**Smart curtain opener robot for round rods**

**Who and why**
- People who want their bedroom and living-room curtains to open and close on a schedule, by phone or by a light pull.
- Many rent. They can't drill, run cables or replace the rod.

**What it is**
- A rechargeable robot that rides on the customer's own curtain rod, between the first two rings, and pushes the curtain both ways.

**What it must fit**
- Round rods of 15 to 40 mm diameter, including telescopic rods with a step.
- Curtains on rings. The rod and rings stay up while it is fitted.
- Charging from a USB-C plug at 5 V, drawing at most 7 W.
- Our solar panel plugs into the same socket. Its arm needs an oval recess of 23.1 x 8.6 mm, 7 mm deep, with a 1.2 mm wide key in the middle of each long side.

**Performance**
- Moves a 15 kg curtain along 3 m of rod. The rings then push back with up to 30 N.
- Completes that run within two and a half minutes, at any state of charge.
- Runs at least a month on a charge, at two such runs a day.
- Noise below 50 dB(A) at 1 m.
- The curtain can still be pulled by hand, and a tug starts a run.

**Size and mass**
- Takes up at most 100 mm of rod between the rings.
- Stays within 45 mm of the rod's axis, towards the room and towards the wall.
- Hangs at most 200 mm below the rod.
- Mass below 550 g, so that thin rods don't sag.

**Use and safety**
- Fitted and removed by hand, without tools.
- Plastics that enclose the battery meet UL 94 V-0.

**Volume**
- 200,000 a year.

# The design

**Grip comes before power**

The rings push back with 30 N, and I allow 3 N for the robot's own rolling, so the wheel must deliver 33 N. At a friction of 0.6 between tyre and painted rod, that needs 33 / 0.6 = 55 N of pressure. A wheel on top of the rod, loaded only by a robot of half a kilogram, gets about 5 N. The rod therefore has to be clamped.

I put one driven tyre under the rod and pull it up with sprung arms that hook over the top. One central arm would let the body pivot about the tyre when a ring pushes on it. Two arms 52 mm apart resist that, and each ring meets a hook directly.

**One clamp for 15 to 40 mm**

Each hook carries two rollers in an inverted V of 90 degrees, which centres itself on any rod. The rod's underside always lies on the tyre, so between the smallest and largest rods the hook rises by 12.5 + 12.5 x 1.41 = 30.2 mm. The arm has 35.3 mm of stroke.

A short, stiff spring would change its force too much over that distance. I use a long one of 1.2 mm wire with 34 turns, 145 mm free length and 0.59 N/mm. It is 85.7 mm long on a 15 mm rod and 55.5 mm on a 40 mm rod, so it gives 35 to 53 N per arm.

The arm is one 4 mm stainless spring wire, bent cold round the front of the rod. Its bow stands 36 mm off the line of pull: 53 x 36 / 6.3 = about 300 MPa. A ring's 30 N, up to 100 mm above the guide, bends the stem to 30 x 100 / 6.3 = about 480 MPa. Spring wire of this size breaks at about 1,500 MPa, so it carries both. The same wire runs on through the hook as the front roller's shaft, so 4 mm also suits a 624 bearing. An acetal collar moulded round the stem slides in the module and keeps the spring straight. The arm can swivel 14 degrees either way, and the rollers square it to the rod.

**Fitting it without tools**

The two arms sit in separate side modules. The user hangs both on the rod and clicks the body between them. Each module's plate stands in a recess of the body, whose rim carries the spring load. The barbs of the two buttons only stop the module from moving sideways.

An arm let go off the rod releases 0.59 / 2 x (91² - 55.7²) = 1.5 J. The slider therefore lands on a shoulder tied to the plate's rails, and on ribs under its hub. Whether these stand repeated blows is to be tested.

**From an upright motor to a wheel across the rod**

A size 370 motor is 30.8 mm long. Laid front to back behind the 18.6 mm cell it needs 49.4 mm, and the body has 47 mm inside. It stands upright instead, and a bevel pair turns the drive.

A worm would do this in one step, but could lock against a pull by hand. I use gears throughout: three stages of 12 to 42 teeth, of which the first is the bevel pair, then 12 to 24 through an idler. That makes 85.75 : 1. Without the idler, the last pinion would sit 9 mm from the wheel's axis, and its 42-tooth wheel would run into the tyre.

At 1.35 A, less about 0.13 A to run it light, the motor gives (1.35 - 0.13) x 5.6 mN m x 85.75 x 0.72 = 0.42 N m, or 33.6 N at the 12.5 mm tyre radius. At the 2 A limit it gives 0.64 N m and 51 N.

The last pinion's teeth then carry about 123 N, which is 123 / (4.4 x 0.5 x 0.3) = 186 MPa at the root. That calls for steel. The bevel pair sees only about 4 N, so it is acetal on nylon, which is quieter at motor speed.

The wheel runs on two 4 x 8 x 3 mm ball bearings, one on each side. The rear one carries about 105 N at peak, mostly from the gear.

**Keeping the noise inside**

All gears sit between two halves of a glass-filled nylon frame, which floats in the body on four silicone caps. The gear pins are pressed into the rear half, which alone sets their centre distances. In the front half, one pin has a round hole and three have slots 0.3 mm longer than wide, so the scatter of two mouldings can't bind these gears. The upper posts are 9 mm thick, against 5 mm below, because they are close under the wheel. Ribs 0.3 mm from the frame's sides stop it before the tyre touches its slot.

**Cell, boards and leads**

A full run at 1.35 A takes about 69 s and 26 mAh. Sixty of them use 1.6 Ah, so one 3,350 mAh 18650 cell leaves about 1.75 Ah for standby. It stands in front of the motor.

The main board lies on the front of the gear frame, and the charging board over the USB recess. A small board in the neck senses marker magnets on the rod. The encoder board sits on the motor's tags and reads a magnet ring on the rear shaft. It draws 3 µA and stays on, so a tug wakes the controller. Four leads meet at the main board in plugs of 3, 4, 6 and 7 ways, so no two are alike. Forks in the rear shell grip the motor and charging leads.

**Shapes that suit 200,000 a year**

Shells, modules, frame, hooks and rollers are injection moulded. The body splits front and rear, with a slide on each flank for the module's recess and catch windows. Its 2 mm PC-ABS walls lean one degree from the joint. The second and third gears, each with a pinion on it, are metal injection moulded and case-hardened. The idler and wheel gear have one plain profile, so they are pressed from powder. The motor plate is stamped. Screws, pins, bearings, motor, cell and connectors are bought.

**Assembly and service**

The motor, gears and wheel go into the rear frame, and the front frame closes it. The boards and mounts follow. This drive, the socket cup and the cell are laid into the rear shell from the front and plugged in. The front shell goes on with four M2 screws, which the modules hide. For service, both modules click off and the same four screws open the body. The cell is stuck to a pad on the motor and has to be peeled off.

**Check against the brief**

- **Rods of 15 to 40 mm:** met at rest, with 3.6 mm of stroke to spare at the bottom, less up to 2.3 mm that wire and rubber give, and 1.5 mm at the top. Under a full curtain, a tilt of 9 degrees shifts the arms by 26 x tan 9° = 4.1 mm, so a slider can reach its stop on the thinnest and thickest rods. Before release the stroke must be lengthened at both ends, or the tilt reduced.
- **Telescopic step:** to be tested. I expect the robot to cross it only while the arm guides are greased, so the test must show how long the grease lasts.
- **15 kg over 3 m:** not yet shown for the motor, whose 33.6 N against 33 N rests on an assumed gear efficiency of 72 %. That has to be measured; at 1.5 A, the most that the controller allows for a whole run, the motor gives 37.9 N. Grip misses it on the thinnest rod. A loaded hook tilts the body by an estimated 9 degrees, which leaves about 31 N on a 15 mm rod at a friction of 0.6. On a 25 mm rod it is about 42 N. Before release the clamp springs must therefore be given more preload, worked out together with the tilt and the sliders' stops, and grip and motor current measured with 15 kg on a 15 mm rod. The model still has the springs with their present preload. That will make fitting harder, an arm's blow heavier and the rolling drag greater, and the motor has little to spare for drag.
- **Run time:** met by calculation, with 69 s at 3.7 V and about 116 s at 3.0 V, against 150 s. More preload adds drag, so this must be worked out again with the new springs.
- **A month per charge:** met for the motor's share; the radio's standby is to be tested against the 1.75 Ah / 720 h = 2.4 mA that remain.
- **Charging:** met, at no more than 5 V x 1 A = 5 W of the 7 W. The recess matches the panel's arm, with 23.1 x 8.6 mm at its mouth, 7 mm of depth and both keys.
- **Noise, and the force of a tug:** to be tested. By calculation the curtain can be pulled by hand, provided that the controller leaves the motor's winding open at rest, since a shorted one brakes: turning the motor slowly then adds 0.13 x 5.6 x 85.75 / 0.72 / 12.5 = about 7 N.
- **Fitting by hand:** no tools are needed and the rod and rings stay up, but on a 40 mm rod each module has to be pulled down with up to 53 N while it clicks on. To be tested with users.
- **Rod taken up:** met, with 79 mm over square hooks and about 91 mm at full swivel, of 100 mm.
- **Distance from the axis:** met, with 38 mm at the wire's bow, of 45 mm.
- **Below the rod:** met, with 173 mm of 200 mm.
- **Mass:** estimated at 503 g, which leaves 47 g. Each wire alone weighs 21 g. To be weighed.
- **V-0:** the shells, socket cup and modules are specified in V-0 PC-ABS, whose rating must be confirmed at the cup's 1.2 mm walls; the small PC light pipe and the PC buttons are to be checked.

Two further weak spots remain. The plugs are rated for 2 A, which is also the motor's limit, and the cell's plug feeds the electronics too. Before release it must be a larger one, or the motor's limit lowered. The body has no seals, and the arch under the tyre shields it only from the gears below. The greased idler and wheel gear run about 1 mm behind the tyre with no wall between; whether their grease creeps onto the tread is to be tested.

design.py (build123d, millimetres) builds the pieces and their assembly, and ends with product, the parts list, where each made piece names the folder of its shop programs. Its other words: bodies: what moves as one, the first standing still; joins: how the copies of a body hold; joints: a tree, each at 0 in the pose drawn; couples: gears, screws, belts and cables; springs: their two ends; cables: drawn only; order: each copy with the way it comes from, and how far; show: about six seconds of the product at work; stands: false if it is held, hung or bolted down; mounted: what a wall, door or bench holds; yearly: how many are made in a year; spec: the ratings, loads, sizes and flows of such a product; drives: what moves each axis. Part 1 of 3:

FILE: design.py
"""Curtain robot for round rods: a drive body between two click-on side modules, each with a sprung roller hook."""
import math
from functools import cache

from build123d import *


# ---- Shop practice
DRAFT, SHUT_OFF = 0.7, 3  # lean of a moulded face, and of an edge at which the halves of its mould shut on each other
PRESS, PIN_PRESS = 0.03, 0.02  # interference of a bearing or shaft, and of a thin pin, in plastic; shoulders, flats or blind holes carry their loads
SLIP, SLIDE_FIT = 0.1, 0.02  # play of a moulded piece that is only located, and of a bearing ring that does not turn against its load
SCREW_D, PILOT_D, CLEAR_D, BOSS_D = 2, 1.6, 2.3, 4.2  # thread-forming screws

# ---- Body. x runs along the rod, y towards the wall, z up from the base
BODY_W, BODY_D, BODY_H, SEAM_W = 36, 51, 173, 42
WALL = 2
SHELL_Z = (0.3, 170)
NECK_X, NECK_Y = (150, 22.3, 9), (143, 30, 19.5)  # elliptical shoulders: where they start, their height and depth
BASE_X, BASE_Y = (9, 8.9, 12), (25, 24.9, 19)
FULL, FULL_NECK, FULL_BASE = 4.5, 2.9, 3.2  # exponent of the plan's superellipse
CROWN_H, BLEND_R = 0.8, 4  # the fine lip round the top; the blend into the modules' seats
WHEEL_SLOT, RUB_PAD = (22.4, 12.6), (4, 2, 0.4)
SEAM_X = SEAM_W / 2
SEAT_X, SEAT_INSET = 17.6, 1.6  # floor and rim of the recess for a side module
SEAT_LEAD, PLATE_LEAD, WINDOW_LEAD, LEG_LEAD = 0.5, 0.8, 1.2, 1.6  # lead-ins that bring a module to its seat from 2 mm off
LIP_Z, LIP_H = (140, 167), 1.2  # stepped joint of the neck
SHELL_SCREW_Y, SHELL_SCREW_Z = -12.5, (38, 116)
TONGUE_W, TONGUE_X, TONGUE_Y = 7, 15.9, SHELL_SCREW_Y - 2.7
NUT_AF, NUT_H, NUT_X, COLUMN_X = 4, 1.6, 14.5, 11.5  # M2; x of its bearing face, and of the inner face of its pocket
RIB = 1.2

# ---- Base: the recess for the charging plug or the solar panel's arm
CUP_L, CUP_W, CUP_WALL, CUP_DEPTH, CUP_ROCKER = 25.5, 11, 1.2, 7, 48
FLANGE, FLANGE_Z, FLANGE_RIB_X = (20.6, 21), (5.4, 6.8), 5
USB_SHELL, USB_MOUTH, USB_DEPTH, USB_H = (8.94, 3.26), (8.34, 2.56), 6.2, 6.5  # USB Type-C receptacle
RESET_X, RESET_D = 8, 1.2
LAMP_Y, LAMP_SLOT = 7.7, (7, 1.4)
PIPE_SHOULDER, PIPE_STEM = 2.6, (4.6, 2)
CHARGE_BOARD, CHARGE_Z = (27, 30, 1), CUP_DEPTH + USB_H
CHARGE_SCREWS = [(8.2, -8.3), (-8.2, 8.3)]
CHARGE_LEAD = (0, 13)  # middle of the row of wire holes

# ---- Drive. Only the top of the tyre shows
TYRE_D, TYRE_W, HUB_D = 25, 11, 19
WHEEL_Z = BODY_H - TYRE_D / 2
MODULE, SHIFT, THINNING = 0.5, 0.3, 0.05  # pinions are shifted out and wheels in
WHEEL_TEETH, PINION_TEETH, OUTPUT_TEETH = 42, 12, 24
IDLER_Z = WHEEL_Z - MODULE * (OUTPUT_TEETH + WHEEL_TEETH) / 2
THIRD_Z = IDLER_Z - MODULE * (PINION_TEETH + WHEEL_TEETH) / 2
SECOND_Z = THIRD_Z - MODULE * (PINION_TEETH + WHEEL_TEETH) / 2
BEVEL_Z = SECOND_Z - MODULE * (PINION_TEETH + WHEEL_TEETH) / 2
BEVEL_Y, SECOND_Y, THIRD_Y = (-1.6, 2.2, 15), (-1.6, 1.7, 6.4), (2.1, 6.1, 11)  # front face, step, rear face
IDLER_Y, OUTPUT_Y, HUB_Y = (6.6, 11), (6.2, 10.7), (-5.9, 6.2)
BEVEL_FACE, PINION_HUB = 2.8, (4.9, 2.9)
GEAR_PLAY, KEY_PLAY, BEARING_FLOAT = 0.1, 0.1, 0.2
END_PLAYS = [(0.25, 0.05), (0.15, 0.15), (0.15, 0.15), (0.15, 0.15)]  # front and rear; its thrust keeps the bevel wheel on the rear boss
GEAR_PINS = [(BEVEL_Z, 2.5, -3.4, 22), (SECOND_Z, 2, -3.4, 16), (THIRD_Z, 2, -1, 16), (IDLER_Z, 2.5, 2.2, 12)]  # height, diameter, front end, length
PIN_BOSS_D, PIN_PLAY, PIN_SLOT = 4.7, 0.03, 0.3  # in the front frame: a pin's play, and how much longer than wide its slot is
SHAFT_D, SHAFT_FLAT, SHAFT_Y, SHAFT_CHAMFER = 5, 4.6, (-6.3, 11.3), 0.3
WHEEL_BEARING = (4, 8, 3)  # MR84ZZ
MOTOR_D, MOTOR_L, MOTOR_Y, MOTOR_Z = 24.4, 30.8, 9, 87  # size 370 can
MOTOR_BOSS, MOTOR_SHAFT, MOTOR_FLAT, MOTOR_HOLES, MOTOR_SCREW_HOLE, MOTOR_TAGS = 6.4, 2, 1.5, 17, 2.7, 18
PINION_Z = BEVEL_Z - MODULE * WHEEL_TEETH / 2 - PINION_HUB[1]  # the hub stops where the shaft's flat ends
PLATE_T, PLATE_Y, PLATE_TAB_Y = 1.2, (-1.5, 14.8), (2, 12)
FRAME_W, FRAME_WALL, FRAME_Z, SPLIT_Y = 28.4, 1.5, (85, 155), 6.1
REAR_FRAME_Z, FRAME_R = (FRAME_Z[0], WHEEL_Z + 3.65), FRAME_WALL / 2  # its ends at the joint face; its inside corners, to which the outside adds one wall
FRONT_Y, REAR_Y, BEVEL_REAR_Y, POCKET_Y = -3.6, 13, 16.9, -7.9  # outer faces of the gear frame
FRAME_SCREWS = [(x, z) for z in (93, 137) for x in (-11.9, 11.9)]
LOWER_MOUNT, UPPER_MOUNT = (93, (17.6, 23), 5), (150.4, (15.9, 22), 9)  # height, ends in y, bore; the upper pair is close under the wheel and takes most of its load
MOUNT_WALL, MOUNT_END, SNUBBER_Z, SNUBBER_GAP = 1.3, 1.2, 146, 0.3
MOUNT_SQUEEZE = (0.15, 0.2)  # on the wall and on the end

# ---- Electrics
CELL_D, CELL_L, CELL_Y, CELL_Z, CELL_END_PLAY = 18.6, 68, -13.3, 19, 0.5  # an 18650 of 65.2 mm with its protection board on the end
CRADLE_Z, TOWER_Z, TOWER_W, SADDLE_DEPTH = (24, 48, 78), (28, 42), 17, 3
PAD, PAD_R, PAD_Z = (8, 18, 1.3), 1.5, (35, 67)  # squeezed to 0.9 in front of the cell, and to 0.8 behind it
FORK_X, FORK_Y, FORK_Z = (12.6, 13.9), 3.2, 72
MAIN_BOARD, MAIN_Y, MAIN_Z = (27, 49, 1.2), -7, 120.8
MAIN_SCREWS, MAIN_RESTS = [(9.5, -12), (-8.5, 4.5)], [(-11.3, -9), (11.3, 11)]
PITCH = 2  # JST PH
SOCKETS = {"cell": (-8.3, -20.6, 3), "motor": (5, -20.6, 6), "charge": (-4.35, -13.5, 7), "sensor": (8, 20, 4)}  # x, y, ways; the last two have one way empty, so that no two plugs are alike
SOCKET_H, SOCKET_FLOOR, PLUG_H = 6, 1.8, 6.2
SENSOR_BOARD, SENSOR_Y, SENSOR_Z, SENSOR_SCREW_X, SENSOR_LEAD = (21, 9, 1), -11.5, 160, 7.6, (0, -1.1)
ENCODER_WASHER = (6.4, 12, 1.6)  # nylon; the solder joints of the lead, clipped to 1 mm, stand in the gap that it keeps
ENCODER_D, ENCODER_T, ENCODER_LEAD = 24, 1, (0, 8.6)
ENCODER_Z = MOTOR_Z - MOTOR_L - ENCODER_WASHER[2] - ENCODER_T
RING_D, RING_H, RING_GAP, RING_HUB = 12, 2.5, 1.8, (6, 4)
RING_TOP = ENCODER_Z - RING_GAP
WIRE_HOLE, TAG_HOLE, ENCODER_BORE = 0.8, 1.8, MOTOR_BOSS + 0.2

# ---- Side modules, drawn for the right-hand side
FLANK_X, FLANK_R, FLANK_Z = 16, 19, (24.5, 113.5)  # a capsule round an upright axis
FLANK_SHOULDER_R, COVER_WALL, SEAM_GAP = 28, 1.8, 0.1
SEAM_HALF = math.sqrt(FLANK_R ** 2 - (SEAM_X - FLANK_X) ** 2)
INSIDE_X, SIDE_PLATE_T = SEAM_X + SEAM_GAP, 1.5
PLATE_INSET, GATE_FLAT = SEAT_INSET + 0.15, 0.4  # a flat on the side plate's foot keeps its gate's scar off the body
PLATE_FOOT_Z = FLANK_Z[0] - SEAM_HALF + PLATE_INSET + GATE_FLAT
COVER_BOSS_X, COVER_SCREWS = INSIDE_X + 0.6, [(y, z) for z in (28, 98) for y in (-10.5, 10.5)]
BUTTON_Z, BUTTON_W, BUTTON_H, BUTTON_PROUD, BUTTON_GAP = 62, 7.7, 23.4, 0.5, 0.25
BUTTON_TRAVEL, LEG_Y, LEG_H, BARB, BARB_X, LEG_TIP_X = 1.8, (11.2, 13), 8, 1.1, 15.2, 12.7
LATCH_SPRING_X, LATCH_SPRING_Y, LATCH_SPRING_D, LATCH_WIRE = 24.9, (7.6, 14), 4, 0.4
PRONG_X, PRONG_Y, PRONG_W, PRONGS_APART, TRACK_Y = (INSIDE_X + 0.15, INSIDE_X + 1.95), 8.4, 2.6, 13, (7.9, 10.9)  # guides of a button

# ---- Arms and hooks
ROD_D, ROD_L = 32, 440
ARM_X, TOE, SWIVEL = 26, 8, 14
STROKE = (-24.3, 11)  # from the setting for a 32 mm rod; rods of 15 and 40 mm need -20.7 and 9.5, and wire and rubber give up to 2.3
WIRE_D = 4  # rounded up to the bore of the front roller's bearings
KNEE_Z, KNEE_R, SLANT, BOW_R = 155, 8, 33, 11  # the knee has the least radius that spring wire bears
COLLAR_D, COLLAR_Z, GUIDE_D = 8.2, (46, 141), 8.6
GUIDE_Z, CHEEK_Z, CHEEK_W, SPRING_SEAT = 120, 126, 11.8, (9.4, 14, 2)  # the guide's fork and the shelf under it
SLIDER_Z, FOOT_D, FOOT_Z, WING, CHANNEL_D = 39.5, 12, (43, COLLAR_Z[0]), (15.2, 1.4), 12.3
LOW_STOP, STOP_RIB_Y = SLIDER_Z + STROKE[0], (1.6, 3.2)  # under the slider's hub at the end of the stroke
SHOULDER_X, SHOULDER_W, SHOULDER_T, HUB_ROOM, BOLSTER_TOP = 25.5, 15.6, 2.4, COLLAR_D + 0.5, 36  # under its foot
WIRE_END_Z, CROSS_PIN_Z, CROSS_PIN = SLIDER_Z + 0.1, 41.6, (1.5, 8)
SPRING_D, SPRING_WIRE, SPRING_Z = 11.4, 1.2, (FOOT_Z[1], 111)
SLOPE, HOOK_W, HOOK_TOP, HOOK_LOW, HOOK_WALL = 45, 27, 5.3, -5, 2  # top and underside, from the rollers' axes
RIDGE_R, RIDGE_EDGE_R, THROAT_R, HOOK_CORNER = 18, 24, 4, 4
NOSE, NIPPLE_D, NIPPLE_L = 43.5, 7.5, 2.5  # along the leg, from where the rollers' axes meet
LID_T, LID_INSET, BELLY = 1.3, 1.3, 0.15
GATE_STUD, GATE_STUD_D = (7.5, 3.8, -2.3), 1.4  # a cover is gated on the end of this stud, which hangs free in the hook's hollow
ROLLER_S, ROLLER_D, ROLLER_L, ROLLER_RIBS, WINDOW, WINDOW_R = 22.8, 18.4, 15.6, 44, (19.4, 17), 1.5
ROLLER_BEARING, ROLLER_LIP, THRUST_PAD = (4, 13, 5), (0.45, 0.3), (5.2, 0.55)  # 624; a lip closes over its outer ring, and the pads meet its inner ring and clear its sunken shield
ROLLER_PIN_L, PIN_SEAT = 32, 5.5  # should the pin work loose, the cover's arch stops it within 0.5 mm
WIRE_TIP_S, SPINE_W = 7.5, 7.4  # inside the hook
HOOK_PIN, HOOK_PIN_S, HOOK_PIN_SLANT = (2, 12), 11, 30  # it lies aslant, so that it goes in under the cover


def sin(a):
    return math.sin(math.radians(a))


def cos(a):
    return math.cos(math.radians(a))


def tan(a):
    return math.tan(math.radians(a))


ROD_Z = BODY_H + ROD_D / 2
APEX_Z = ROD_Z + (ROD_D + ROLLER_D) / 2 * math.hypot(1, tan(SLOPE) / cos(TOE))
X, Y, Z = Vector(1, 0, 0), Vector(0, 1, 0), Vector(0, 0, 1)
FRONT_LEG = Rot(SLOPE, 0, 0) * Rot(0, 0, 180)  # y runs down the leg, z stands square to it
LEGS = [FRONT_LEG, Rot(0, 0, 180) * FRONT_LEG]
HOOK_PIN_AT = FRONT_LEG * Pos(0, HOOK_PIN_S, 0) * Rot(0, 90 - HOOK_PIN_SLANT, 0)  # z runs along the pin, from the wire's axis
SUB, CUT = Mode.SUBTRACT, Mode.INTERSECT


# ======== Simple features

def about(middle, size):
    return middle - size / 2, middle + size / 2


def block(x, y, z, way=None, draft=DRAFT):
    """A box over three spans. With a way, it narrows by the draft in that direction."""
    low, high = Vector(min(x), min(y), min(z)), Vector(max(x), max(y), max(z))
    box = Solid.make_box(*(high - low), Plane(low))
    if way is None:
        return box
    root = Face(box.faces().sort_by(Axis((0, 0, 0), way))[0].outer_wire())
    return drafted(root, way * abs((high - low).dot(way)), draft)


def drafted(face, reach, draft=DRAFT):
    return Solid.extrude_taper(face if face.normal_at().dot(reach) > 0 else -face, reach, draft)


def peg(at, way, d, length, draft=0):
    """A round boss or core pin that starts at a point."""
    plane = Plane(at, z_dir=way)
    return Solid.make_cone(d / 2, d / 2 - length * tan(draft), length, plane) if draft else Solid.make_cylinder(d / 2, length, plane)


def flat(points):
    return Face(Wire.make_polygon(points))


def turned(outline, at=(0, 0, 0), way=Z):
    """A solid of revolution from (radius, height) corners."""
    return Solid.revolve(flat([(r, 0, h) for r, h in outline]), 360, Axis.Z).transform_shape(Plane(at, z_dir=way).reverse_transform)


def bore(at, way, d, depth, lead=0.3, draft=0):
    """A hole with a lead-in chamfer. With draft, it has its size at the floor."""
    mouth = d / 2 + depth * tan(draft)
    return turned([(0, 0), (mouth + lead, 0), (mouth, lead), (d / 2, depth), (0, depth)], at, way)


def oblong(length, width, z, draft=0, at=(0, 0)):
    """A prism with round ends, from the first height to the second."""
    with BuildPart() as prism:
        with BuildSketch(Plane((*at, z[0]))):
            SlotOverall(length, width)
        extrude(amount=abs(z[1] - z[0]), dir=Z if z[1] > z[0] else -Z)
        if draft:
            sides = prism.faces().filter_by(lambda f: abs(f.normal_at().Z) < 0.5)
            return prism.part.solid().draft(sides, Plane((0, 0, z[0]), z_dir=Z if z[1] > z[0] else -Z), draft)
    return prism.part.solid()


def both_sides(*shapes):
    return [*shapes, *(s.mirror(Plane.YZ) for s in shapes)]


def fore_and_aft(*shapes):
    return [*shapes, *(s.mirror(Plane.XZ) for s in shapes)]


def common(a, b):
    return Compound((a & b).solids())


def lead_holes(middle, ways):
    return [(middle[0] + PITCH * (k - (ways - 1) / 2), middle[1]) for k in range(ways)]


# ======== Body

def body_row(z, wall):
    """Half width, half depth and fullness of the body's plan at a height."""
    def drop(start, height, depth, way):
        t = max((z - start) * way, 0) / (height - wall)
        return (depth - wall) * (1 - math.sqrt(1 - t * t))
    neck, base = drop(*NECK_Y, 1), drop(*BASE_Y, -1)
    full = FULL - (FULL - FULL_NECK) * neck / (0.55 * NECK_Y[2]) - (FULL - FULL_BASE) * base / BASE_Y[2]
    return BODY_W / 2 - wall - drop(*NECK_X, 1) - drop(*BASE_X, -1), BODY_D / 2 - wall - neck - base, full


def body_section(z, wall, past=0):
    """The rear half of the plan. It leans in by one degree from the parting, or from `past` before it."""
    a, b, full = body_row(z, wall)
    points = [Vector(a, -past, z)]
    for k in range(1, 16):
        t = 180 * k / 16
        r = (abs(cos(t)) ** full + sin(t) ** full) ** (-1 / full)
        depth = (b + past) * r * sin(t)
        points.append(Vector((a - depth * tan(1)) * r * cos(t), depth - past, z))
    points.append(Vector(-a, -past, z))
    ways = [Vector(-tan(1), way, 0) * (b + past) * math.pi / 16 for way in (1, -1)]
    return Wire([Edge.make_spline(points, ways, parameters=list(range(17)), scale=False), Edge.make_line(points[-1], points[0])])


@cache
def body_form(wall=0):
    """The rear half of the body, or with a wall the room inside it."""
    low, high = SHELL_Z[0] + wall, SHELL_Z[1] - (wall or 0.35)
    def shoulder(start, height, end):
        last = math.asin(abs(end - start) / (height - wall))
        return [start + math.copysign((height - wall) * math.sin(last * k / 8), end - start) for k in range(9)]
    middle = [BASE_Y[0] + (NECK_Y[0] - BASE_Y[0]) * k / 20 for k in range(1, 20)]
    levels = shoulder(*BASE_Y[:2], low)[::-1] + middle + shoulder(*NECK_Y[:2], high)
    form = Solid.make_loft([body_section(z, wall, 1 if wall else 0) for z in levels])
    return common(form, block((-30, 30), (-3, 30), (low + 0.01, high - 0.01), Y)).solid() if wall else form


def flank_profile(wall):
    """Half the outline of the capsule that gives the side modules their form, in the plane YZ."""
    r, big, (low, high) = FLANK_R - wall, FLANK_SHOULDER_R - wall, FLANK_Z
    tip = high + math.sqrt(big ** 2 - (big - r) ** 2)
    with BuildSketch(Plane.YZ) as profile:
        with BuildLine():
            CenterArc((0, low), r, -90, 90)
            Line((r, low), (r, high))
            RadiusArc((r, high), (0, tip), -big)
            Line((0, tip), (0, low - r))
        make_face()
    return profile.sketch.face()


@cache
def flank(wall=0, sweep=180):
    low = FLANK_Z[0]
    upper = (flank_profile(wall) & block((-1, 1), (-1, 30), (low, BODY_H))).faces()[0]
    foot = Solid.make_sphere(FLANK_R - wall, Plane((0, 0, low), x_dir=Y, z_dir=X).rotated((-sweep, 0, 0)), 0, 90, sweep)
    return Solid.revolve(upper, sweep, Axis((0, 0, 0), -Z)).fuse(foot).translate(X * FLANK_X)


def seat_outline(inset, x):
    """The outline of the side plate and its recess, so far inside the module's seam."""
    half = SEAM_HALF - inset
    low, high, head = FLANK_Z[0], FLANK_Z[1] - 3.5, FLANK_SHOULDER_R - 0.4 - inset
    with BuildLine(Plane.YZ.offset(x)) as outline:
        CenterArc((0, low), half, 180, 180)
        Line((half, low), (half, high))
        EllipticalCenterArc((0, high), half, head, start_angle=0, arc_size=180)
        Line((-half, high), (-half, low))
    return outline.wire()


def seat_prism(inset, wide_x, narrow_x, flare=0, lead=0):
    """It narrows by one degree, and has chamfers for a flare at its wide end or a lead-in at its narrow end."""
    way = math.copysign(1, narrow_x - wide_x)
    def outline(x, more=0):
        return seat_outline(inset + abs(x - wide_x) * tan(1) + more, x)
    return Solid.make_loft([outline(wide_x, -flare), *[outline(wide_x + way * flare)] * bool(flare), *[outline(narrow_x - way * lead)] * bool(lead), outline(narrow_x, lead)], True)


def neck_band(outer, inner, z, y):
    """A strip of the neck's joint face between two depths in the wall."""
    levels = [z[0] + (z[1] - z[0]) * k / 12 for k in range(13)]
    a, b = ([Vector(body_row(h, w)[0], y[0], h) for h in levels] for w in (outer, inner))
    edges = [Edge.make_spline(a), Edge.make_line(a[-1], b[-1]), Edge.make_spline(b), Edge.make_line(b[0], a[0])]
    return Solid.extrude(Face(Wire(edges)), Y * (y[1] - y[0]))


def latch_window():
    """Flared above, below and on the side of the barb."""
    def outline(x, flare):
        low, high = about(BUTTON_Z, LEG_H + 0.6 + 2 * flare)
        inner, outer = LEG_Y[0] - BUTTON_TRAVEL - 0.3, LEG_Y[1] + 0.2 + flare
        return Wire.make_polygon([(x, inner, low), (x, outer, low), (x, outer, high), (x, inner, high)])
    return Solid.make_loft([outline(BARB_X - 1, 0), outline(SEAT_X - WINDOW_LEAD, 0), outline(SEAT_X + 0.2, WINDOW_LEAD + 0.2)], True)


def wheel_slot(top=BODY_H):
    """The rear half of the tyre's opening. Its ends lean in from the parting"""
    return block(about(0, WHEEL_SLOT[0]), (-1, WHEEL_SLOT[1] / 2), (WHEEL_Z + 6, top), Y, SHUT_OFF)


def mount_socket(z, y, post):
    """A ring on the wall, with a rib for the mount's end to press on."""
    d, depth = post + 2 * MOUNT_WALL, BODY_D / 2 - y[0]
    ring = peg((0, BODY_D / 2, z), -Y, d + 2 * RIB + 0.2, depth, DRAFT).cut(bore((0, y[0], z), Y, d - 0.1, depth, draft=0.55))
    return ring.fuse(block(about(0, RIB), (y[1], BODY_D / 2), about(z, d + 1)))


def mount_corner(z, y, post):
    """Room for the chamfered end of a mount, where the neck's wall closes in."""
    r = post / 2 + MOUNT_WALL - 0.1
    return turned([(0, y[0]), (r, y[0]), (r, y[1] - 0.8), (r - 0.8, y[1]), (0, y[1])], (0, 0, z), Y)


def inner_features(*shapes):
    """Ribs and bosses, ended in the middle of the wall."""
    return [common(shape, body_form(WALL / 2)) for shape in shapes]


@cache
def shell_blank():
    """What the two shells have in common, drawn as the rear one."""
    ear = flank(0, 90).fuse(Solid.extrude(flank_profile(0), X * FLANK_X))
    with BuildPart() as shell:
        add(body_form())
        add(both_sides(common(ear, block((8, SEAM_X + 2), (-1, 30), (0, BODY_H)))))
        skin = shell.faces().filter_by(GeomType.BSPLINE).sort_by(SortBy.AREA)[-1]
        fillet([e for e in skin.edges() if e.center().Y > 0.01 and 1 < e.center().Z < NECK_X[0]], BLEND_R)
        add(both_sides(block((SEAM_X, 30), (-1, 30), (0, BODY_H))), mode=SUB)
        crown = Solid.extrude(Face(body_section(SHELL_Z[1] - CROWN_H, 0)), Z * 2).translate(-Z * 0.5)
        add(common(crown, block((-20, 20), (-1, 20), (150, SHELL_Z[1]), Y)))
        add(block(about(0, RUB_PAD[0]), (WHEEL_SLOT[1] / 2, WHEEL_SLOT[1] / 2 + RUB_PAD[1]), (SHELL_Z[1] - 1, SHELL_Z[1] + RUB_PAD[2])))
        add(body_form(WALL), mode=SUB)
        add(both_sides(seat_prism(SEAT_INSET, SEAM_X + 0.1, SEAT_X, flare=SEAT_LEAD + 0.1), latch_window()), mode=SUB)
        add(wheel_slot(), mode=SUB)
        # Slotted ribs take the flange of the socket cup, and two sockets the mounts of the drive
        add(inner_features(*both_sides(block(about(FLANGE_RIB_X, RIB + 0.25), (CUP_W / 2 + 1, 22), (0, FLANGE_Z[1] + 4), -Y, 0.5))))
        add(block((-8, 8), (0, FLANGE[1] / 2 + SLIP), (FLANGE_Z[0] - SLIP, FLANGE_Z[1] + SLIP)), mode=SUB)
        add(oblong(CUP_L + 0.3, CUP_W + 0.3, (-1, FLANGE_Z[0] + 1)), mode=SUB)
        add(inner_features(mount_socket(*LOWER_MOUNT), mount_socket(*UPPER_MOUNT)))
        add(mount_corner(*UPPER_MOUNT), mode=SUB)
    return shell.part


def tongue(z, play=0, inner=TONGUE_X):
    """The rear shell's tongue; with play, its notch in the front shell."""
    return block((inner - play, SEAT_X + play + 0.5), (TONGUE_Y - play, 1), about(z, TONGUE_W + 2 * play), -Y)


def shell_screw_hole(z):
    return peg((SEAT_X + 1, SHELL_SCREW_Y, z), -X, CLEAR_D, SEAT_X + 1 - COLUMN_X + 0.3)


def nut_pocket(z):
    """Thin walls, cored to the front so that it does not sink over them. They grip the nut's flats lightly, and a rib stops it; drawn as on the rear shell."""
    y, x = (-SHELL_SCREW_Y - 2.4, BODY_D / 2), (NUT_X - NUT_H - 0.15, NUT_X + 0.02)
    walls = block((COLUMN_X - 0.1, BODY_W / 2), y, about(z, NUT_AF + 2 * RIB + 0.2), -Y, 0.5)
    stop = block(about(NUT_X - NUT_H / 2, 2 * NUT_H), (NUT_AF / 2 / cos(30) - SHELL_SCREW_Y, y[1]), about(z, RIB), -Y, 0.5)
    return walls.cut(block(x, y, about(z, NUT_AF), Y, 0.5).cut(stop))


def cell_stop(z, way):
    """A rib at an end of the cell, with a lead-in on the cell's side; drawn as on the rear shell."""
    face, tip = z + way * RIB / 2, -CELL_Y + 3.5
    ramp = flat([(-5, tip - 0.1, face - way * 0.75), (-5, tip + 1.6, face + way * 0.1), (-5, tip - 0.1, face + way * 0.1)])
    return block((-4, 4), (tip, BODY_D / 2), about(z, RIB + 0.1), -Y, 0.5).cut(Solid.extrude(ramp, X * 10))


def lamp_slot():
    return oblong(*LAMP_SLOT, (-1, FLANGE_Z[0] - 2), at=(0, LAMP_Y))


def cell_bay(play=0.15):
    return peg((0, CELL_Y, CELL_Z - play), Z, CELL_D + 2 * play, CELL_L + 2 * play)


def make_rear_shell():
    with BuildPart() as shell:
        add(shell_blank())
        add(both_sides(neck_band(1.02, 1.94, LIP_Z, (0, -LIP_H))))
        add(both_sides(*(common(tongue(z), block((0, SEAT_X), (-30, 0), (0, BODY_H))) for z in SHELL_SCREW_Z)))
        add(both_sides(*(shell_screw_hole(z) for z in SHELL_SCREW_Z)), mode=SUB)
        # The cell's lower half lies in the saddles of a tower of ribs; its upper half is stuck to a pad on the motor
        ribs = [block(about(0, TOWER_W), (CELL_Y + CELL_D / 2 - SADDLE_DEPTH, BODY_D / 2), about(z, 1.65), -Y, 0.5) for z in TOWER_Z]
        web = block(about(0, 1.45), (CELL_Y + CELL_D / 2 + 1, BODY_D / 2), TOWER_Z, -Y, 0.5)
        tower = web.fuse(*ribs).cut(cell_bay(0))
        add(common(tower, block((-9, 9), (-20, BODY_D / 2 - 1.2), (0, BODY_H))))
        # A fork on each side grips a lead, and keeps its pull off the solder joints
        fork = block((FORK_X[0], BODY_W / 2), (0, BODY_D / 2), about(FORK_Z, RIB + 0.4), -Y, 0.5).cut(block((FORK_X[1], BODY_W), (-1, FORK_Y), about(FORK_Z, 4)))
        # Beside the gear frame a rib stops it before the tyre could touch its slot
        snubber = block((FRAME_W / 2 + SNUBBER_GAP, BODY_W / 2), (SPLIT_Y, BODY_D / 2), about(SNUBBER_Z, RIB + 0.3), -Y, 0.5)
        add(inner_features(*both_sides(fork, snubber)))
        add(lamp_slot(), mode=SUB)
    return shell.part


def make_front_shell():
    with BuildPart() as shell:
        add(shell_blank().mirror(Plane.XZ))
        add(both_sides(*(tongue(z, 0.1, TONGUE_X - 2) for z in SHELL_SCREW_Z)), mode=SUB)
        pockets = [nut_pocket(z) for z in SHELL_SCREW_Z]
        cradles = [block((-11, 11), (-CELL_Y, BODY_D / 2), about(z, RIB + 0.1), -Y, 0.5) for z in CRADLE_Z]
        ends = [cell_stop(z, way) for z, way in zip(about(CELL_Z + CELL_L / 2, CELL_L + 2 * CELL_END_PLAY + RIB), (1, -1))]
        web = block(about(0, RIB + 0.1), (-CELL_Y + 5.2, BODY_D / 2), (5, CELL_Z - 1), -Y, 0.5)  # under the rib that the cell stands on
        add([s.mirror(Plane.XZ) for s in inner_features(*both_sides(*pockets), *cradles, *ends, web)])
        add(cell_bay(), mode=SUB)
        add(both_sides(neck_band(0.94, 2.6, (LIP_Z[0] - 0.2, LIP_Z[1] + 0.2), (1, -LIP_H - 0.2))), mode=SUB)
        add(both_sides(*(tongue(z, 0.1) for z in SHELL_SCREW_Z)), mode=SUB)
        add(both_sides(*(shell_screw_hole(z) for z in SHELL_SCREW_Z)), mode=SUB)
    return shell.part


def make_socket_cup():
    top = CUP_DEPTH + CUP_WALL
    with BuildPart() as cup:
        add(oblong(CUP_L, CUP_W, (FLANGE_Z[0], 0), DRAFT))
        add(peg((0, -10, CUP_ROCKER), Y, 2 * CUP_ROCKER - 0.1, 20), mode=CUT)  # the rim follows the round base
        add(oblong(CUP_L, CUP_W, (FLANGE_Z[0], top)))
        with BuildSketch(Plane.XY.offset(FLANGE_Z[0])):
            RectangleRounded(*FLANGE, 2)
            with Locations((0, FLANGE[1] / 2)):  # the light pipe passes here
                Rectangle(PIPE_STEM[0] + 0.4, FLANGE[1] - CUP_W - 0.4, mode=SUB)
        extrude(amount=FLANGE_Z[1] - FLANGE_Z[0])
        add(oblong(CUP_L - 2 * CUP_WALL, CUP_W - 2 * CUP_WALL, (0, CUP_DEPTH), DRAFT), mode=SUB)
        add(fore_and_aft(block((-0.6, 0.6), (CUP_W / 2 - CUP_WALL - 0.6, CUP_W / 2 - 0.5), (0.8, CUP_DEPTH + 0.1), -Z)))  # keys for the panel's arm
        add([peg((x, y, FLANGE_Z[1]), Z, BOSS_D, CHARGE_Z - FLANGE_Z[1], DRAFT) for x, y in CHARGE_SCREWS])
        add([bore((x, y, CHARGE_Z), -Z, PILOT_D, CHARGE_Z - FLANGE_Z[1] - 0.5, 0.2) for x, y in CHARGE_SCREWS], mode=SUB)
        add(oblong(USB_SHELL[0] + 0.3, USB_SHELL[1] + 0.3, (CUP_DEPTH - 1, top + 1)), mode=SUB)
        add(peg((RESET_X, 0, top), Z, RESET_D + 2.2, CHARGE_Z - 2.3 - top, DRAFT))  # leads a pin to the reset switch
        add(peg((RESET_X, 0, CUP_DEPTH - 1), Z, RESET_D, 8), mode=SUB)
    return cup.part


def make_light_pipe():
    """Stands on its shoulder inside the base, under the status lamp; the cup's flange keeps it down."""
    shoulder = PIPE_SHOULDER
    with BuildPart() as pipe:
        add(oblong(LAMP_SLOT[0] - SLIP, LAMP_SLOT[1] - SLIP, (SHELL_Z[0] + 0.3, shoulder)))
        add(oblong(LAMP_SLOT[0] + 0.8, LAMP_SLOT[1] + 0.8, (shoulder, FLANGE_Z[0] - SLIP), 1))
        add(oblong(*PIPE_STEM, (FLANGE_Z[0] - SLIP, CHARGE_Z - 1.3), 1))
    return pipe.part


# ======== Gear frame

def across(points, y):
    return flat([(x, y, z) for x, z in points] + [(-x, y, z) for x, z in points[::-1]])


def mount_post(face, mount, way):
    """A hollow post on a face of the frame; the slender lower ones have a cross of ribs."""
    z, (seat, end), d = mount
    start, tip, lean = abs(face) - 0.5, end - MOUNT_END, tan(0.55)
    outer, inner = d / 2 + (seat + 2 - start) * lean, d / 2 - 1.3
    post = turned([(0, start), (outer, start), (outer - (tip - 0.4 - start) * lean, tip - 0.4), (d / 2 - 0.4, tip), (0, tip)], (0, 0, z), way)
    if mount == LOWER_MOUNT:
        span, rib = (way.Y * start, way.Y * (seat - 0.3)), RIB + 0.1
        post = post.fuse(block(about(0, d + 3.4), span, about(z, rib), way, 0.55), block(about(0, rib), span, about(z, d + 1), way, 0.55))
    return post.cut(peg((0, way.Y * tip, z), -way, 2 * inner, tip - abs(face), 0.55))


def post_web(y, way):
    """Ties the upper post to the boss of the wheel's bearing."""
    return block(about(0, 4.8), y, (UPPER_MOUNT[0] + UPPER_MOUNT[2] / 2 - 1, WHEEL_Z - WHEEL_BEARING[1] / 2 - 0.3), way)


def plate_slot():
    """For the tabs of the motor plate, with room for the round corners at their roots."""
    (front, rear), z = PLATE_TAB_Y, about(MOTOR_Z + PLATE_T / 2, PLATE_T + SLIP)
    return block(about(0, FRAME_W + 2), (front - SLIP / 2, rear + SLIP / 2), z).fuse(block(about(0, FRAME_W - 2 * FRAME_WALL + 0.6), (front - 0.4, rear + 0.4), z)).clean()


def bearing_seat(y, way, deeper=0):
    """The outer ring slides in, so that no force of assembly passes through the balls."""
    _, outer, width = WHEEL_BEARING
    return [bore((0, y, WHEEL_Z), way, outer + SLIDE_FIT, width + deeper), peg((0, y, WHEEL_Z), way, outer - 1.4, width + 2)]


def idler_boss_core():
    return peg((0, FRONT_Y, IDLER_Z), Y, 2.2, GEAR_PINS[3][2] - FRONT_Y - FRAME_WALL, 0.55)


def pin_seat(z, d, face, depth):
    """The third gear's pin, in a round hole, locates the front frame. The other pins stand in slots along the row:
    their flanks take the teeth's driving force, and the rear frame alone sets the centre distances."""
    if z == THIRD_Z:
        return bore((0, face, z), -Y, d + PIN_PLAY, depth)
    def outline(down, lead=0):
        width = d + PIN_PLAY + 2 * lead
        with BuildSketch(Plane((0, face - down, z), x_dir=Z, z_dir=Y)) as slot:
            SlotOverall(width + PIN_SLOT, width)
        return slot.sketch.face().outer_wire()
    return Solid.make_loft([outline(0, 0.3), outline(0.3), outline(depth)], True)


def frame_span(z, way):
    """The room between two heights at the joint face. Both of its ends rise on the way into a half of the frame."""
    ends = [(y, h + way.Y * (y - SPLIT_Y) * tan(SHUT_OFF)) for h, turn in zip(z, (1, -1)) for y in (-30, 30)[::turn]]
    return Solid.extrude(flat([(-FRAME_W, y, h) for y, h in ends]), X * 2 * FRAME_W)


def make_front_frame():
    half, floor = FRAME_W / 2, FRONT_Y + FRAME_WALL
    low, high = FRAME_Z[0] - 1, FRAME_Z[1] + 0.85  # before the ends are trimmed to their lean
    faces = [y[0] - play for y, (play, _) in zip((BEVEL_Y, SECOND_Y, THIRD_Y, IDLER_Y), END_PLAYS)]
    with BuildPart() as frame:
        add(block((-half, half), (FRONT_Y, SPLIT_Y), (low, high), -Y))
        add(block(about(0, FRAME_W - 2 * FRAME_WALL), (floor, SPLIT_Y), (0, BODY_H), -Y), mode=SUB)
        add(block(about(0, FRAME_W - 2 * FRAME_WALL - 0.6), (-9, 9), (0, MOTOR_Z + PLATE_T + 0.2)), mode=SUB)
        # The arch under the tyre, and the cheek that carries the front bearing
        for way, length in ((Y, SPLIT_Y - floor), (-Y, floor - POCKET_Y)):
            add(common(peg((0, floor, WHEEL_Z), way, TYRE_D + 4.6, length, DRAFT), block((-half + 0.2, half - 0.2), (POCKET_Y, SPLIT_Y), (140, high), -Y)))
        add(peg((0, SPLIT_Y, WHEEL_Z), -Y, TYRE_D + 1.6, SPLIT_Y - POCKET_Y - FRAME_WALL, DRAFT), mode=SUB)
        add(frame_span(FRAME_Z, -Y), mode=CUT)
        add(Solid.extrude(across([(12.5, FRAME_Z[1]), (10, WHEEL_Z + 2.5), (4, WHEEL_Z + 4.5)], POCKET_Y), Y * FRAME_WALL))
        add(peg((0, SHAFT_Y[0], WHEEL_Z), -Y, WHEEL_BEARING[1] + 2.6, WHEEL_BEARING[2] + BEARING_FLOAT + 1, DRAFT))
        # Bosses of the gear pins, the screws, the boards and the mounts
        add([peg((0, floor, z), Y, PIN_BOSS_D, face - floor, DRAFT) for (z, *_), face in zip(GEAR_PINS, faces)])
        add([peg((0, FRONT_Y, z), -Y, PIN_BOSS_D, 1) for z, _, end, _ in GEAR_PINS if end < floor])
        add([peg((x, floor, z), Y, BOSS_D + 0.2, SPLIT_Y - floor, DRAFT) for x, z in FRAME_SCREWS])
        add([peg((x, FRONT_Y, MAIN_Z + v), -Y, BOSS_D, FRONT_Y - MAIN_Y) for x, v in MAIN_SCREWS])
        add([peg((x, FRONT_Y, MAIN_Z + v), -Y, 2, FRONT_Y - MAIN_Y) for x, v in MAIN_RESTS])
        add(both_sides(peg((SENSOR_SCREW_X, POCKET_Y, SENSOR_Z), -Y, BOSS_D, POCKET_Y - SENSOR_Y, DRAFT)))
        add([mount_post(FRONT_Y, LOWER_MOUNT, -Y), mount_post(POCKET_Y, UPPER_MOUNT, -Y), post_web((POCKET_Y, SHAFT_Y[0] - WHEEL_BEARING[2] - 0.8), -Y)])
        # Holes
        add(idler_boss_core(), mode=SUB)
        add(bearing_seat(SHAFT_Y[0], -Y, BEARING_FLOAT), mode=SUB)
        add([pin_seat(z, d, face, face - end + 0.1) for (z, d, end, _), face in zip(GEAR_PINS, faces)], mode=SUB)
        add([peg((x, SPLIT_Y, z), -Y, CLEAR_D + 0.15, 12, 0.55) for x, z in FRAME_SCREWS], mode=SUB)
        add([bore((x, MAIN_Y, MAIN_Z + v), Y, PILOT_D, floor - MAIN_Y, 0.2) for x, v in MAIN_SCREWS], mode=SUB)
        add(both_sides(bore((SENSOR_SCREW_X, SENSOR_Y, SENSOR_Z), Y, PILOT_D, POCKET_Y + FRAME_WALL - SENSOR_Y, 0.2)), mode=SUB)
        add(plate_slot(), mode=SUB)
    return frame.part


@cache
def rear_frame_form(wall):
    """The outside of the rear frame, or with a wall the room inside it. Its floors are rounded into the walls."""
    half, low, top = FRAME_W / 2 - wall, FRAME_Z[0] - wall, WHEEL_Z + 4 + 2 * wall
    def rounded(tray):
        rim = tray.faces().sort_by(Axis.Y)[-1].edges()
        return tray.fillet(FRAME_R + FRAME_WALL - wall, [e for e in rim if low + 1 < e.center().Z < top - 1])
    upper = across([(half, low), (half, IDLER_Z + 4.5 - wall / 4), (9 - wall, WHEEL_Z), (9 - wall, top)], SPLIT_Y)
    deep = block((-half, half), (SPLIT_Y, BEVEL_REAR_Y - wall), (low, SECOND_Z - 0.8 - wall), Y)
    return rounded(drafted(upper, Y * (REAR_Y - wall - SPLIT_Y))).fuse(rounded(deep)).clean()

def make_rear_frame():
    floors = [BEVEL_REAR_Y - FRAME_WALL] + [REAR_Y - FRAME_WALL] * 3
    faces = [y[-1] + play for y, (_, play) in zip((BEVEL_Y, SECOND_Y, THIRD_Y, IDLER_Y), END_PLAYS)]
    with BuildPart() as frame:
        add(rear_frame_form(0))
        add(rear_frame_form(FRAME_WALL), mode=SUB)
        add(frame_span(REAR_FRAME_Z, Y), mode=CUT)
        add(block(about(0, FRAME_W - 2 * FRAME_WALL - 0.6), (0, 20), (0, MOTOR_Z + 0.3)), mode=SUB)
        add(peg((0, SHAFT_Y[1], WHEEL_Z), Y, WHEEL_BEARING[1] + 2.4, WHEEL_BEARING[2] + 1, DRAFT))
        for (z, d, end, length), floor, face in zip(GEAR_PINS, floors, faces):
            add(peg((0, floor, z), -Y, d + 2.4, floor - face, DRAFT))
            add(peg((0, floor + FRAME_WALL, z), Y, d + 2.6, end + length - floor - 0.2, DRAFT))
        bosses = [peg((x, floors[z > SECOND_Z], z), -Y, BOSS_D + 0.2, floors[z > SECOND_Z] - SPLIT_Y, DRAFT) for x, z in FRAME_SCREWS]
        add([common(boss, rear_frame_form(FRAME_WALL / 4)) for boss in bosses])
        add([peg((x, REAR_Y + 1.4, z), -Y, BOSS_D, 1.4 + FRAME_WALL + FRAME_R) for x, z in FRAME_SCREWS if z > SECOND_Z])
        add([mount_post(BEVEL_REAR_Y, LOWER_MOUNT, Y), mount_post(REAR_Y, UPPER_MOUNT, Y), post_web((REAR_Y, SHAFT_Y[1] + WHEEL_BEARING[2] + 0.8), Y)])
        add(bearing_seat(SHAFT_Y[1], Y), mode=SUB)
        add([bore((0, face, z), Y, d - PIN_PRESS, end + length - face) for (z, d, end, length), face in zip(GEAR_PINS, faces)], mode=SUB)
        add([bore((x, SPLIT_Y, z), Y, PILOT_D, 7.2) for x, z in FRAME_SCREWS], mode=SUB)
        add(plate_slot(), mode=SUB)
    return frame.part


def rubber_cap(_, y, post):
    length = y[1] - y[0]
    with BuildPart() as mount:
        Cylinder(post / 2 + MOUNT_WALL + MOUNT_SQUEEZE[0], length + MOUNT_SQUEEZE[1], align=(Align.CENTER, Align.CENTER, Align.MIN))
        chamfer(mount.edges().sort_by(Axis.Z)[-1], 1)
        add(bore((0, 0, 0), Z, post - 0.1, length - MOUNT_END), mode=SUB)
    return mount.part


def make_mount():
    return rubber_cap(*LOWER_MOUNT)


def make_upper_mount():
    return rubber_cap(*UPPER_MOUNT)


def motor_plate_corners():
    """The right half of the plate's outline, about the motor's axis."""
    inner, (y0, y1), (t0, t1) = FRAME_W / 2 - FRAME_WALL - 0.15, PLATE_Y, PLATE_TAB_Y
    return [(x, y - MOTOR_Y) for x, y in [(inner, y0), (inner, t0), (FRAME_W / 2, t0), (FRAME_W / 2, t1), (inner, t1), (inner, y1)]]


def make_motor_plate():
    half = motor_plate_corners()
    with BuildPart() as plate:
        with BuildSketch() as outline:
            Polygon(*half, *[(-x, y) for x, y in half[::-1]], align=None)
            fillet(outline.vertices(), PLATE_T / 2)
            Circle(MOTOR_BOSS / 2 + 0.05, mode=SUB)
            with GridLocations(MOTOR_HOLES, 1, 2, 1):
                Circle(MOTOR_SCREW_HOLE / 2, mode=SUB)
        extrude(amount=PLATE_T)
    return plate.part


# ======== Gears and wheel; all teeth and pins run in grease

def flank_points(teeth, shift):
    """An involute flank of 20 degrees as (radius, half angle), from root to tip."""
    def involute(a):
        return math.tan(a) - a
    pitch = MODULE * teeth / 2
    base, root, tip = pitch * cos(20), pitch - MODULE * (1.25 - shift), pitch + MODULE * (1 + shift)
    half = (math.pi / 2 + 2 * shift * tan(20) - THINNING / MODULE) / teeth + involute(math.radians(20))
    start = max(base, root)
    radii = [start + (tip - start) * t for t in (0, 0.15, 0.4, 0.7, 1)]
    return [(root, half)] * (root < base) + [(r, half - involute(math.acos(min(base / r, 1)))) for r in radii]


def toothed(side, teeth):
    """A closed outline from one flank, with a tooth on +x."""
    edges = []
    for k in range(teeth):
        up, down, after = ([Vector(r, 0).rotate(Axis.Z, 360 * n / teeth + way * math.degrees(a)) for r, a in side] for n, way in ((k, -1), (k, 1), (k + 1, -1)))
        for points in (up, down):
            edges += [Edge.make_line(*points[:2])] * (len(points) > 5) + [Edge.make_spline(points[-5:])]
        edges += [Edge.make_line(up[-1], down[-1]), Edge.make_line(down[0], after[0])]
    return Wire(edges)


@cache
def gear_face(teeth):
    """Pinions have a tooth on +x, and the large wheels a gap."""
    if teeth == WHEEL_TEETH:
        return Face(toothed(flank_points(teeth, -SHIFT), teeth)).rotate(Axis.Z, 180 / teeth)
    return Face(toothed(flank_points(teeth, SHIFT), teeth))


def spur(teeth, z):
    return Solid.extrude(gear_face(teeth).translate(Z * z[0]), Z * (z[1] - z[0]))


def bevel_flank(teeth, mate, shift):
    """A flank on the back cone, as (radius, half angle, distance from the apex along the axis)."""
    cone = math.atan2(teeth, mate)
    back = MODULE * teeth / 2 / math.cos(cone)
    return [(r * math.cos(cone), a / math.cos(cone), MODULE * mate / 2 - (r - back) * math.sin(cone)) for r, a in flank_points(teeth / math.cos(cone), shift)]


def motor_flat(start):
    return block((-2, 2), (MOTOR_FLAT - MOTOR_SHAFT / 2, 2), (start, 20))


def make_bevel_pinion():
    """The apex of its cone is the origin."""
    heel, hub = MODULE * WHEEL_TEETH / 2, PINION_HUB[1]
    outline = toothed([(r * heel / h, a) for r, a, h in bevel_flank(PINION_TEETH, WHEEL_TEETH, SHIFT)], PINION_TEETH)
    toe = outline.transform_geometry(Matrix([[1 - BEVEL_FACE / heel, 0, 0, 0], [0, 1 - BEVEL_FACE / heel, 0, 0], [0, 0, 1, BEVEL_FACE - heel]]))
    with BuildPart() as pinion:
        add(Solid.make_loft([outline.translate(-Z * heel), toe], True))
        add(peg((0, 0, -heel), -Z, PINION_HUB[0], hub))
        add(bore((0, 0, -heel - hub), Z, MOTOR_SHAFT - PRESS, 8).cut(motor_flat(-20)), mode=SUB)
    return pinion.part


def make_bevel_wheel():
    """With the first spur pinion on its hub; z is the robot's y."""
    heel, (front, step, rear) = MODULE * WHEEL_TEETH / 2, BEVEL_Y
    side = [(heel * math.tan(a), h * heel / (r * math.cos(a))) for r, a, h in bevel_flank(WHEEL_TEETH, PINION_TEETH, -SHIFT)]
    root, toe = side[0][1], 1 - BEVEL_FACE / heel

    def section(f):
        a, b = ([Vector(heel * f, way * w * f, MOTOR_Y + h * f) for w, h in side] for way in (1, -1))
        feet = [p + Z * 0.3 for p in (a[0], b[0])]
        return Wire([Edge.make_spline(a), Edge.make_line(a[-1], b[-1]), Edge.make_spline(b), *Wire.make_polygon([b[0], feet[1], feet[0], a[0]], close=False).edges()])
    tooth = Solid.make_loft([section(toe), section(1)], True)
    rim, inner = heel + 0.1, heel * toe - 0.1
    with BuildPart() as wheel:
        add(turned([(0, step), (3.7, step), (3.82, MOTOR_Y + root * toe + 0.7), (inner - 0.6, MOTOR_Y + root * toe + 0.7), (inner, MOTOR_Y + root * inner / heel + 0.03),
                    (rim, MOTOR_Y + root * rim / heel + 0.03), (rim, rear - 0.3), (2.4, rear - 0.3), (2.4, rear), (0, rear)]))
        add([tooth.rotate(Axis.Z, 360 * (k + 0.5) / WHEEL_TEETH) for k in range(WHEEL_TEETH)])
        add(spur(PINION_TEETH, (front, step)))
        add(bore((0, 0, rear), -Z, GEAR_PINS[0][1] + GEAR_PLAY, rear - front), mode=SUB)
    return wheel.part


def make_second_gear():
    front, step, rear = SECOND_Y
    with BuildPart() as gear:
        add(spur(WHEEL_TEETH, (front, step)))
        add(spur(PINION_TEETH, (step, rear)))
        add(turned([(4.2, step), (4.4, step - 1.6), (8.2, step - 1.6), (8.4, step)]), mode=SUB)  # web
        add(bore((0, 0, rear), -Z, GEAR_PINS[1][1] + GEAR_PLAY, rear - front), mode=SUB)
    return gear.part


def make_third_gear():
    front, step, rear = THIRD_Y
    with BuildPart() as gear:
        add(spur(WHEEL_TEETH, (front, step)))
        add(spur(PINION_TEETH, (step, rear)))
        add(peg((0, 0, front), Z, GEAR_PINS[2][1] + GEAR_PLAY, rear - front), mode=SUB)
    return gear.part


def make_idler():
    with BuildPart() as gear:
        add(spur(WHEEL_TEETH, IDLER_Y))
        add(peg((0, 0, 0), Z, GEAR_PINS[3][1] + GEAR_PLAY, 20), mode=SUB)
    return gear.part


def d_bar(play, z):
    """The section of the wheel shaft, with its flat on +x."""
    return peg((0, 0, z[0]), Z, SHAFT_D + play, z[1] - z[0]).cut(block((SHAFT_FLAT - SHAFT_D / 2 + play / 2, 9), (-9, 9), (-30, 30)))


def make_wheel_gear():
    with BuildPart() as gear:
        add(spur(OUTPUT_TEETH, OUTPUT_Y))
        add(d_bar(KEY_PLAY, OUTPUT_Y), mode=SUB)
    return gear.part


def make_wheel_shaft():
    r, big, c, (y0, y1) = WHEEL_BEARING[0] / 2, SHAFT_D / 2, SHAFT_CHAMFER, SHAFT_Y
    e0, e1 = y0 - WHEEL_BEARING[2], y1 + WHEEL_BEARING[2]
    with BuildPart() as shaft:
        with BuildSketch(Plane.XZ):
            Polygon((0, e0), (r - c, e0), (r, e0 + c), (r, y0), (big, y0), (big, y1), (r, y1), (r, e1 - c), (r - c, e1), (0, e1), align=None)
        revolve()
        add(block((SHAFT_FLAT - big, 9), (-9, 9), (e0, OUTPUT_Y[1])), mode=SUB)
    return shaft.part


def tyre_keys():
    """The tyre flows through these holes in the hub's ridge."""
    return [peg(Vector(HUB_D / 2 - 1.3, 0, -1).rotate(Axis.Z, a), Z, 1.6, 2) for a in range(0, 360, 45)]


@cache
def make_wheel_hub():
    r, side, (y0, y1) = HUB_D / 2, TYRE_W / 2, HUB_Y
    with BuildPart() as hub:
        with BuildSketch(Plane.XZ):
            Polygon((0, y0), (3.9, y0), (4, -1), (5.6, -1), (5.7, -side), (7.1, -side), (7.2, -1), (r + 0.6, -1),
                    (r + 0.6, 1), (7.2, 1), (7.1, side), (5.7, side), (5.6, 1), (4, 1), (3.9, y1), (0, y1), align=None)
        revolve()
        add(tyre_keys(), mode=SUB)
        add(d_bar(-PRESS, HUB_Y), mode=SUB)
        add(bore((0, 0, y1), -Z, SHAFT_D - 0.1, 0.31, 0.3), mode=SUB)
    return hub.part


def make_tyre():
    side = TYRE_W / 2
    with BuildPart() as tyre:
        with BuildSketch(Plane.XZ) as section:
            Polygon((7, -side), (TYRE_D / 2 - 0.07, -side), (TYRE_D / 2, 0), (TYRE_D / 2 - 0.07, side), (7, side), align=None)
            fillet([v for v in section.vertices() if v.X > 10 and abs(v.Y) > 1], 1)
        revolve()
        add(make_wheel_hub(), mode=SUB)
    return tyre.part


# ======== Side module

def button_prism(gap, y=(0, 30)):
    """The half oval of a button, drawn for the rear one; with no gap it is the notch in the cover."""
    w, h, x = BUTTON_W - gap, BUTTON_H / 2 - gap, SEAM_X + gap * 1.2 if gap else SEAM_X
    points = [Vector(SEAM_X + w * abs(cos(t)) ** 0.88, y[0], BUTTON_Z + math.copysign(h * abs(sin(t)) ** 0.88, t)) for t in (-75, -55, -30, 0, 30, 55, 75)]
    points = [Vector(x, y[0], BUTTON_Z - h), *points, Vector(x, y[0], BUTTON_Z + h)]
    return Solid.extrude(Face(Wire([Edge.make_spline(points), Edge.make_line(points[-1], points[0])])), Y * (y[1] - y[0]))


PRONG_Z = about(BUTTON_Z, PRONGS_APART)
RAIL_Y, CHANNEL_Z = (5.2, 6.4), (FOOT_Z[0] + STROKE[0] - 0.2, SPRING_Z[1])
RAIL_GAP = (WING[1] / 2 + RAIL_Y[1] * sin(SWIVEL)) / cos(SWIVEL)  # the wings touch the rails at the end of the swivel


def guide_bore():
    """The collar's upper bearing. Its lower end is relieved, so that the bent stem bears only on top and at its foot, 94 mm apart."""
    r = GUIDE_D / 2
    return turned([(0, -1), (r + 0.2, -1), (r + 0.2, 0), (r, 5), (r, 40), (0, 40)], (ARM_X, 0, SPRING_Z[1]))


def channel(more=0):
    """The way of the slider and the spring; it is greased."""
    return peg((ARM_X, 0, CHANNEL_Z[0] - more), Z, CHANNEL_D + 2 * more, CHANNEL_Z[1] - CHANNEL_Z[0] + 2 * more)


def notch_taper(x, z, gap=0):
    """The way from the seam to the collar. It widens towards the seam"""
    return block(x, about(0, GUIDE_D + 0.01 - 2 * gap + 2 * (ARM_X - x[0]) * tan(SHUT_OFF)), z, X, SHUT_OFF)


def collar_notch():
    return [peg((ARM_X, 0, GUIDE_Z), Z, GUIDE_D, 30), notch_taper((INSIDE_X - 1, ARM_X), (GUIDE_Z, GUIDE_Z + 30))]


def wire_scoop():
    """Beside the collar the shoulder is scooped out for the wire's knee, which sinks so far on a 15 mm rod"""
    r, knee = WIRE_D / 2 + 0.25, KNEE_Z + STROKE[0]
    with BuildSketch(Plane.XZ) as section:
        with Locations((-r, -r)):
            Rectangle(8, 10, align=(Align.MIN, Align.MIN))
        fillet(section.vertices().group_by(Axis.X)[0].sort_by(Axis.Y)[0], r)
    scoop = Pos(ARM_X, 0, knee) * Rot(0, 0, TOE) * Rot(SLANT, 0, 0) * Solid.extrude(section.sketch.face(), Y * 14)
    return common(scoop, block((0, 40), (0.5, 20), (knee, BODY_H))).solid()


def make_side_cover():
    with BuildPart() as cover:
        add(flank())
        add(block((0, INSIDE_X), (-30, 30), (0, BODY_H)), mode=SUB)
        add(flank(COVER_WALL), mode=SUB)
        # Rails and a stop rib for the slider, a rib for the collar, the backing of the scoops and the screw bosses
        foot_z = (CHANNEL_Z[0] + 0.1, FOOT_Z[1] + STROKE[1] + 1)
        rails = fore_and_aft(block((ARM_X + RAIL_GAP, 36), (RAIL_Y[0] - 0.1, RAIL_Y[1] + 0.1), foot_z, -X))
        rails += [block((ARM_X + 3, 36), about(0, RIB + 0.2), z, -X) for z in (foot_z, (SPRING_Z[1] + 0.3, CHEEK_Z + 4))]
        rails += [block((ARM_X - 3, 36), about(0, RIB + 0.2), (0, LOW_STOP + 0.08), -X, 0.5)]
        backing = fore_and_aft(block((ARM_X - 3, 36), (GUIDE_D / 2 - 1, GUIDE_D / 2 + 2.6), (KNEE_Z + STROKE[0] - 1.3, BODY_H), -X))
        bosses = [peg((36, y, z), -X, BOSS_D + 0.3, 36 - COVER_BOSS_X, DRAFT) for y, z in COVER_SCREWS]
        add([common(s, flank(COVER_WALL / 2)) for s in (*rails, *backing, *bosses)])
        add([bore((COVER_BOSS_X, y, z), X, PILOT_D - 0.08, 8.2, draft=0.55) for y, z in COVER_SCREWS], mode=SUB)
        add([channel(), guide_bore(), collar_notch()[1]], mode=SUB)
        add(fore_and_aft(wire_scoop(), button_prism(0, (8, 30))), mode=SUB)
        # Ribs keep the prongs of the buttons on their tracks
        add([common(s, flank(COVER_WALL / 2)) for z in PRONG_Z for s in fore_and_aft(block((PRONG_X[1] + 0.05, 36), TRACK_Y, about(z, RIB + 0.2), -X, 0.5))])
    return cover.part
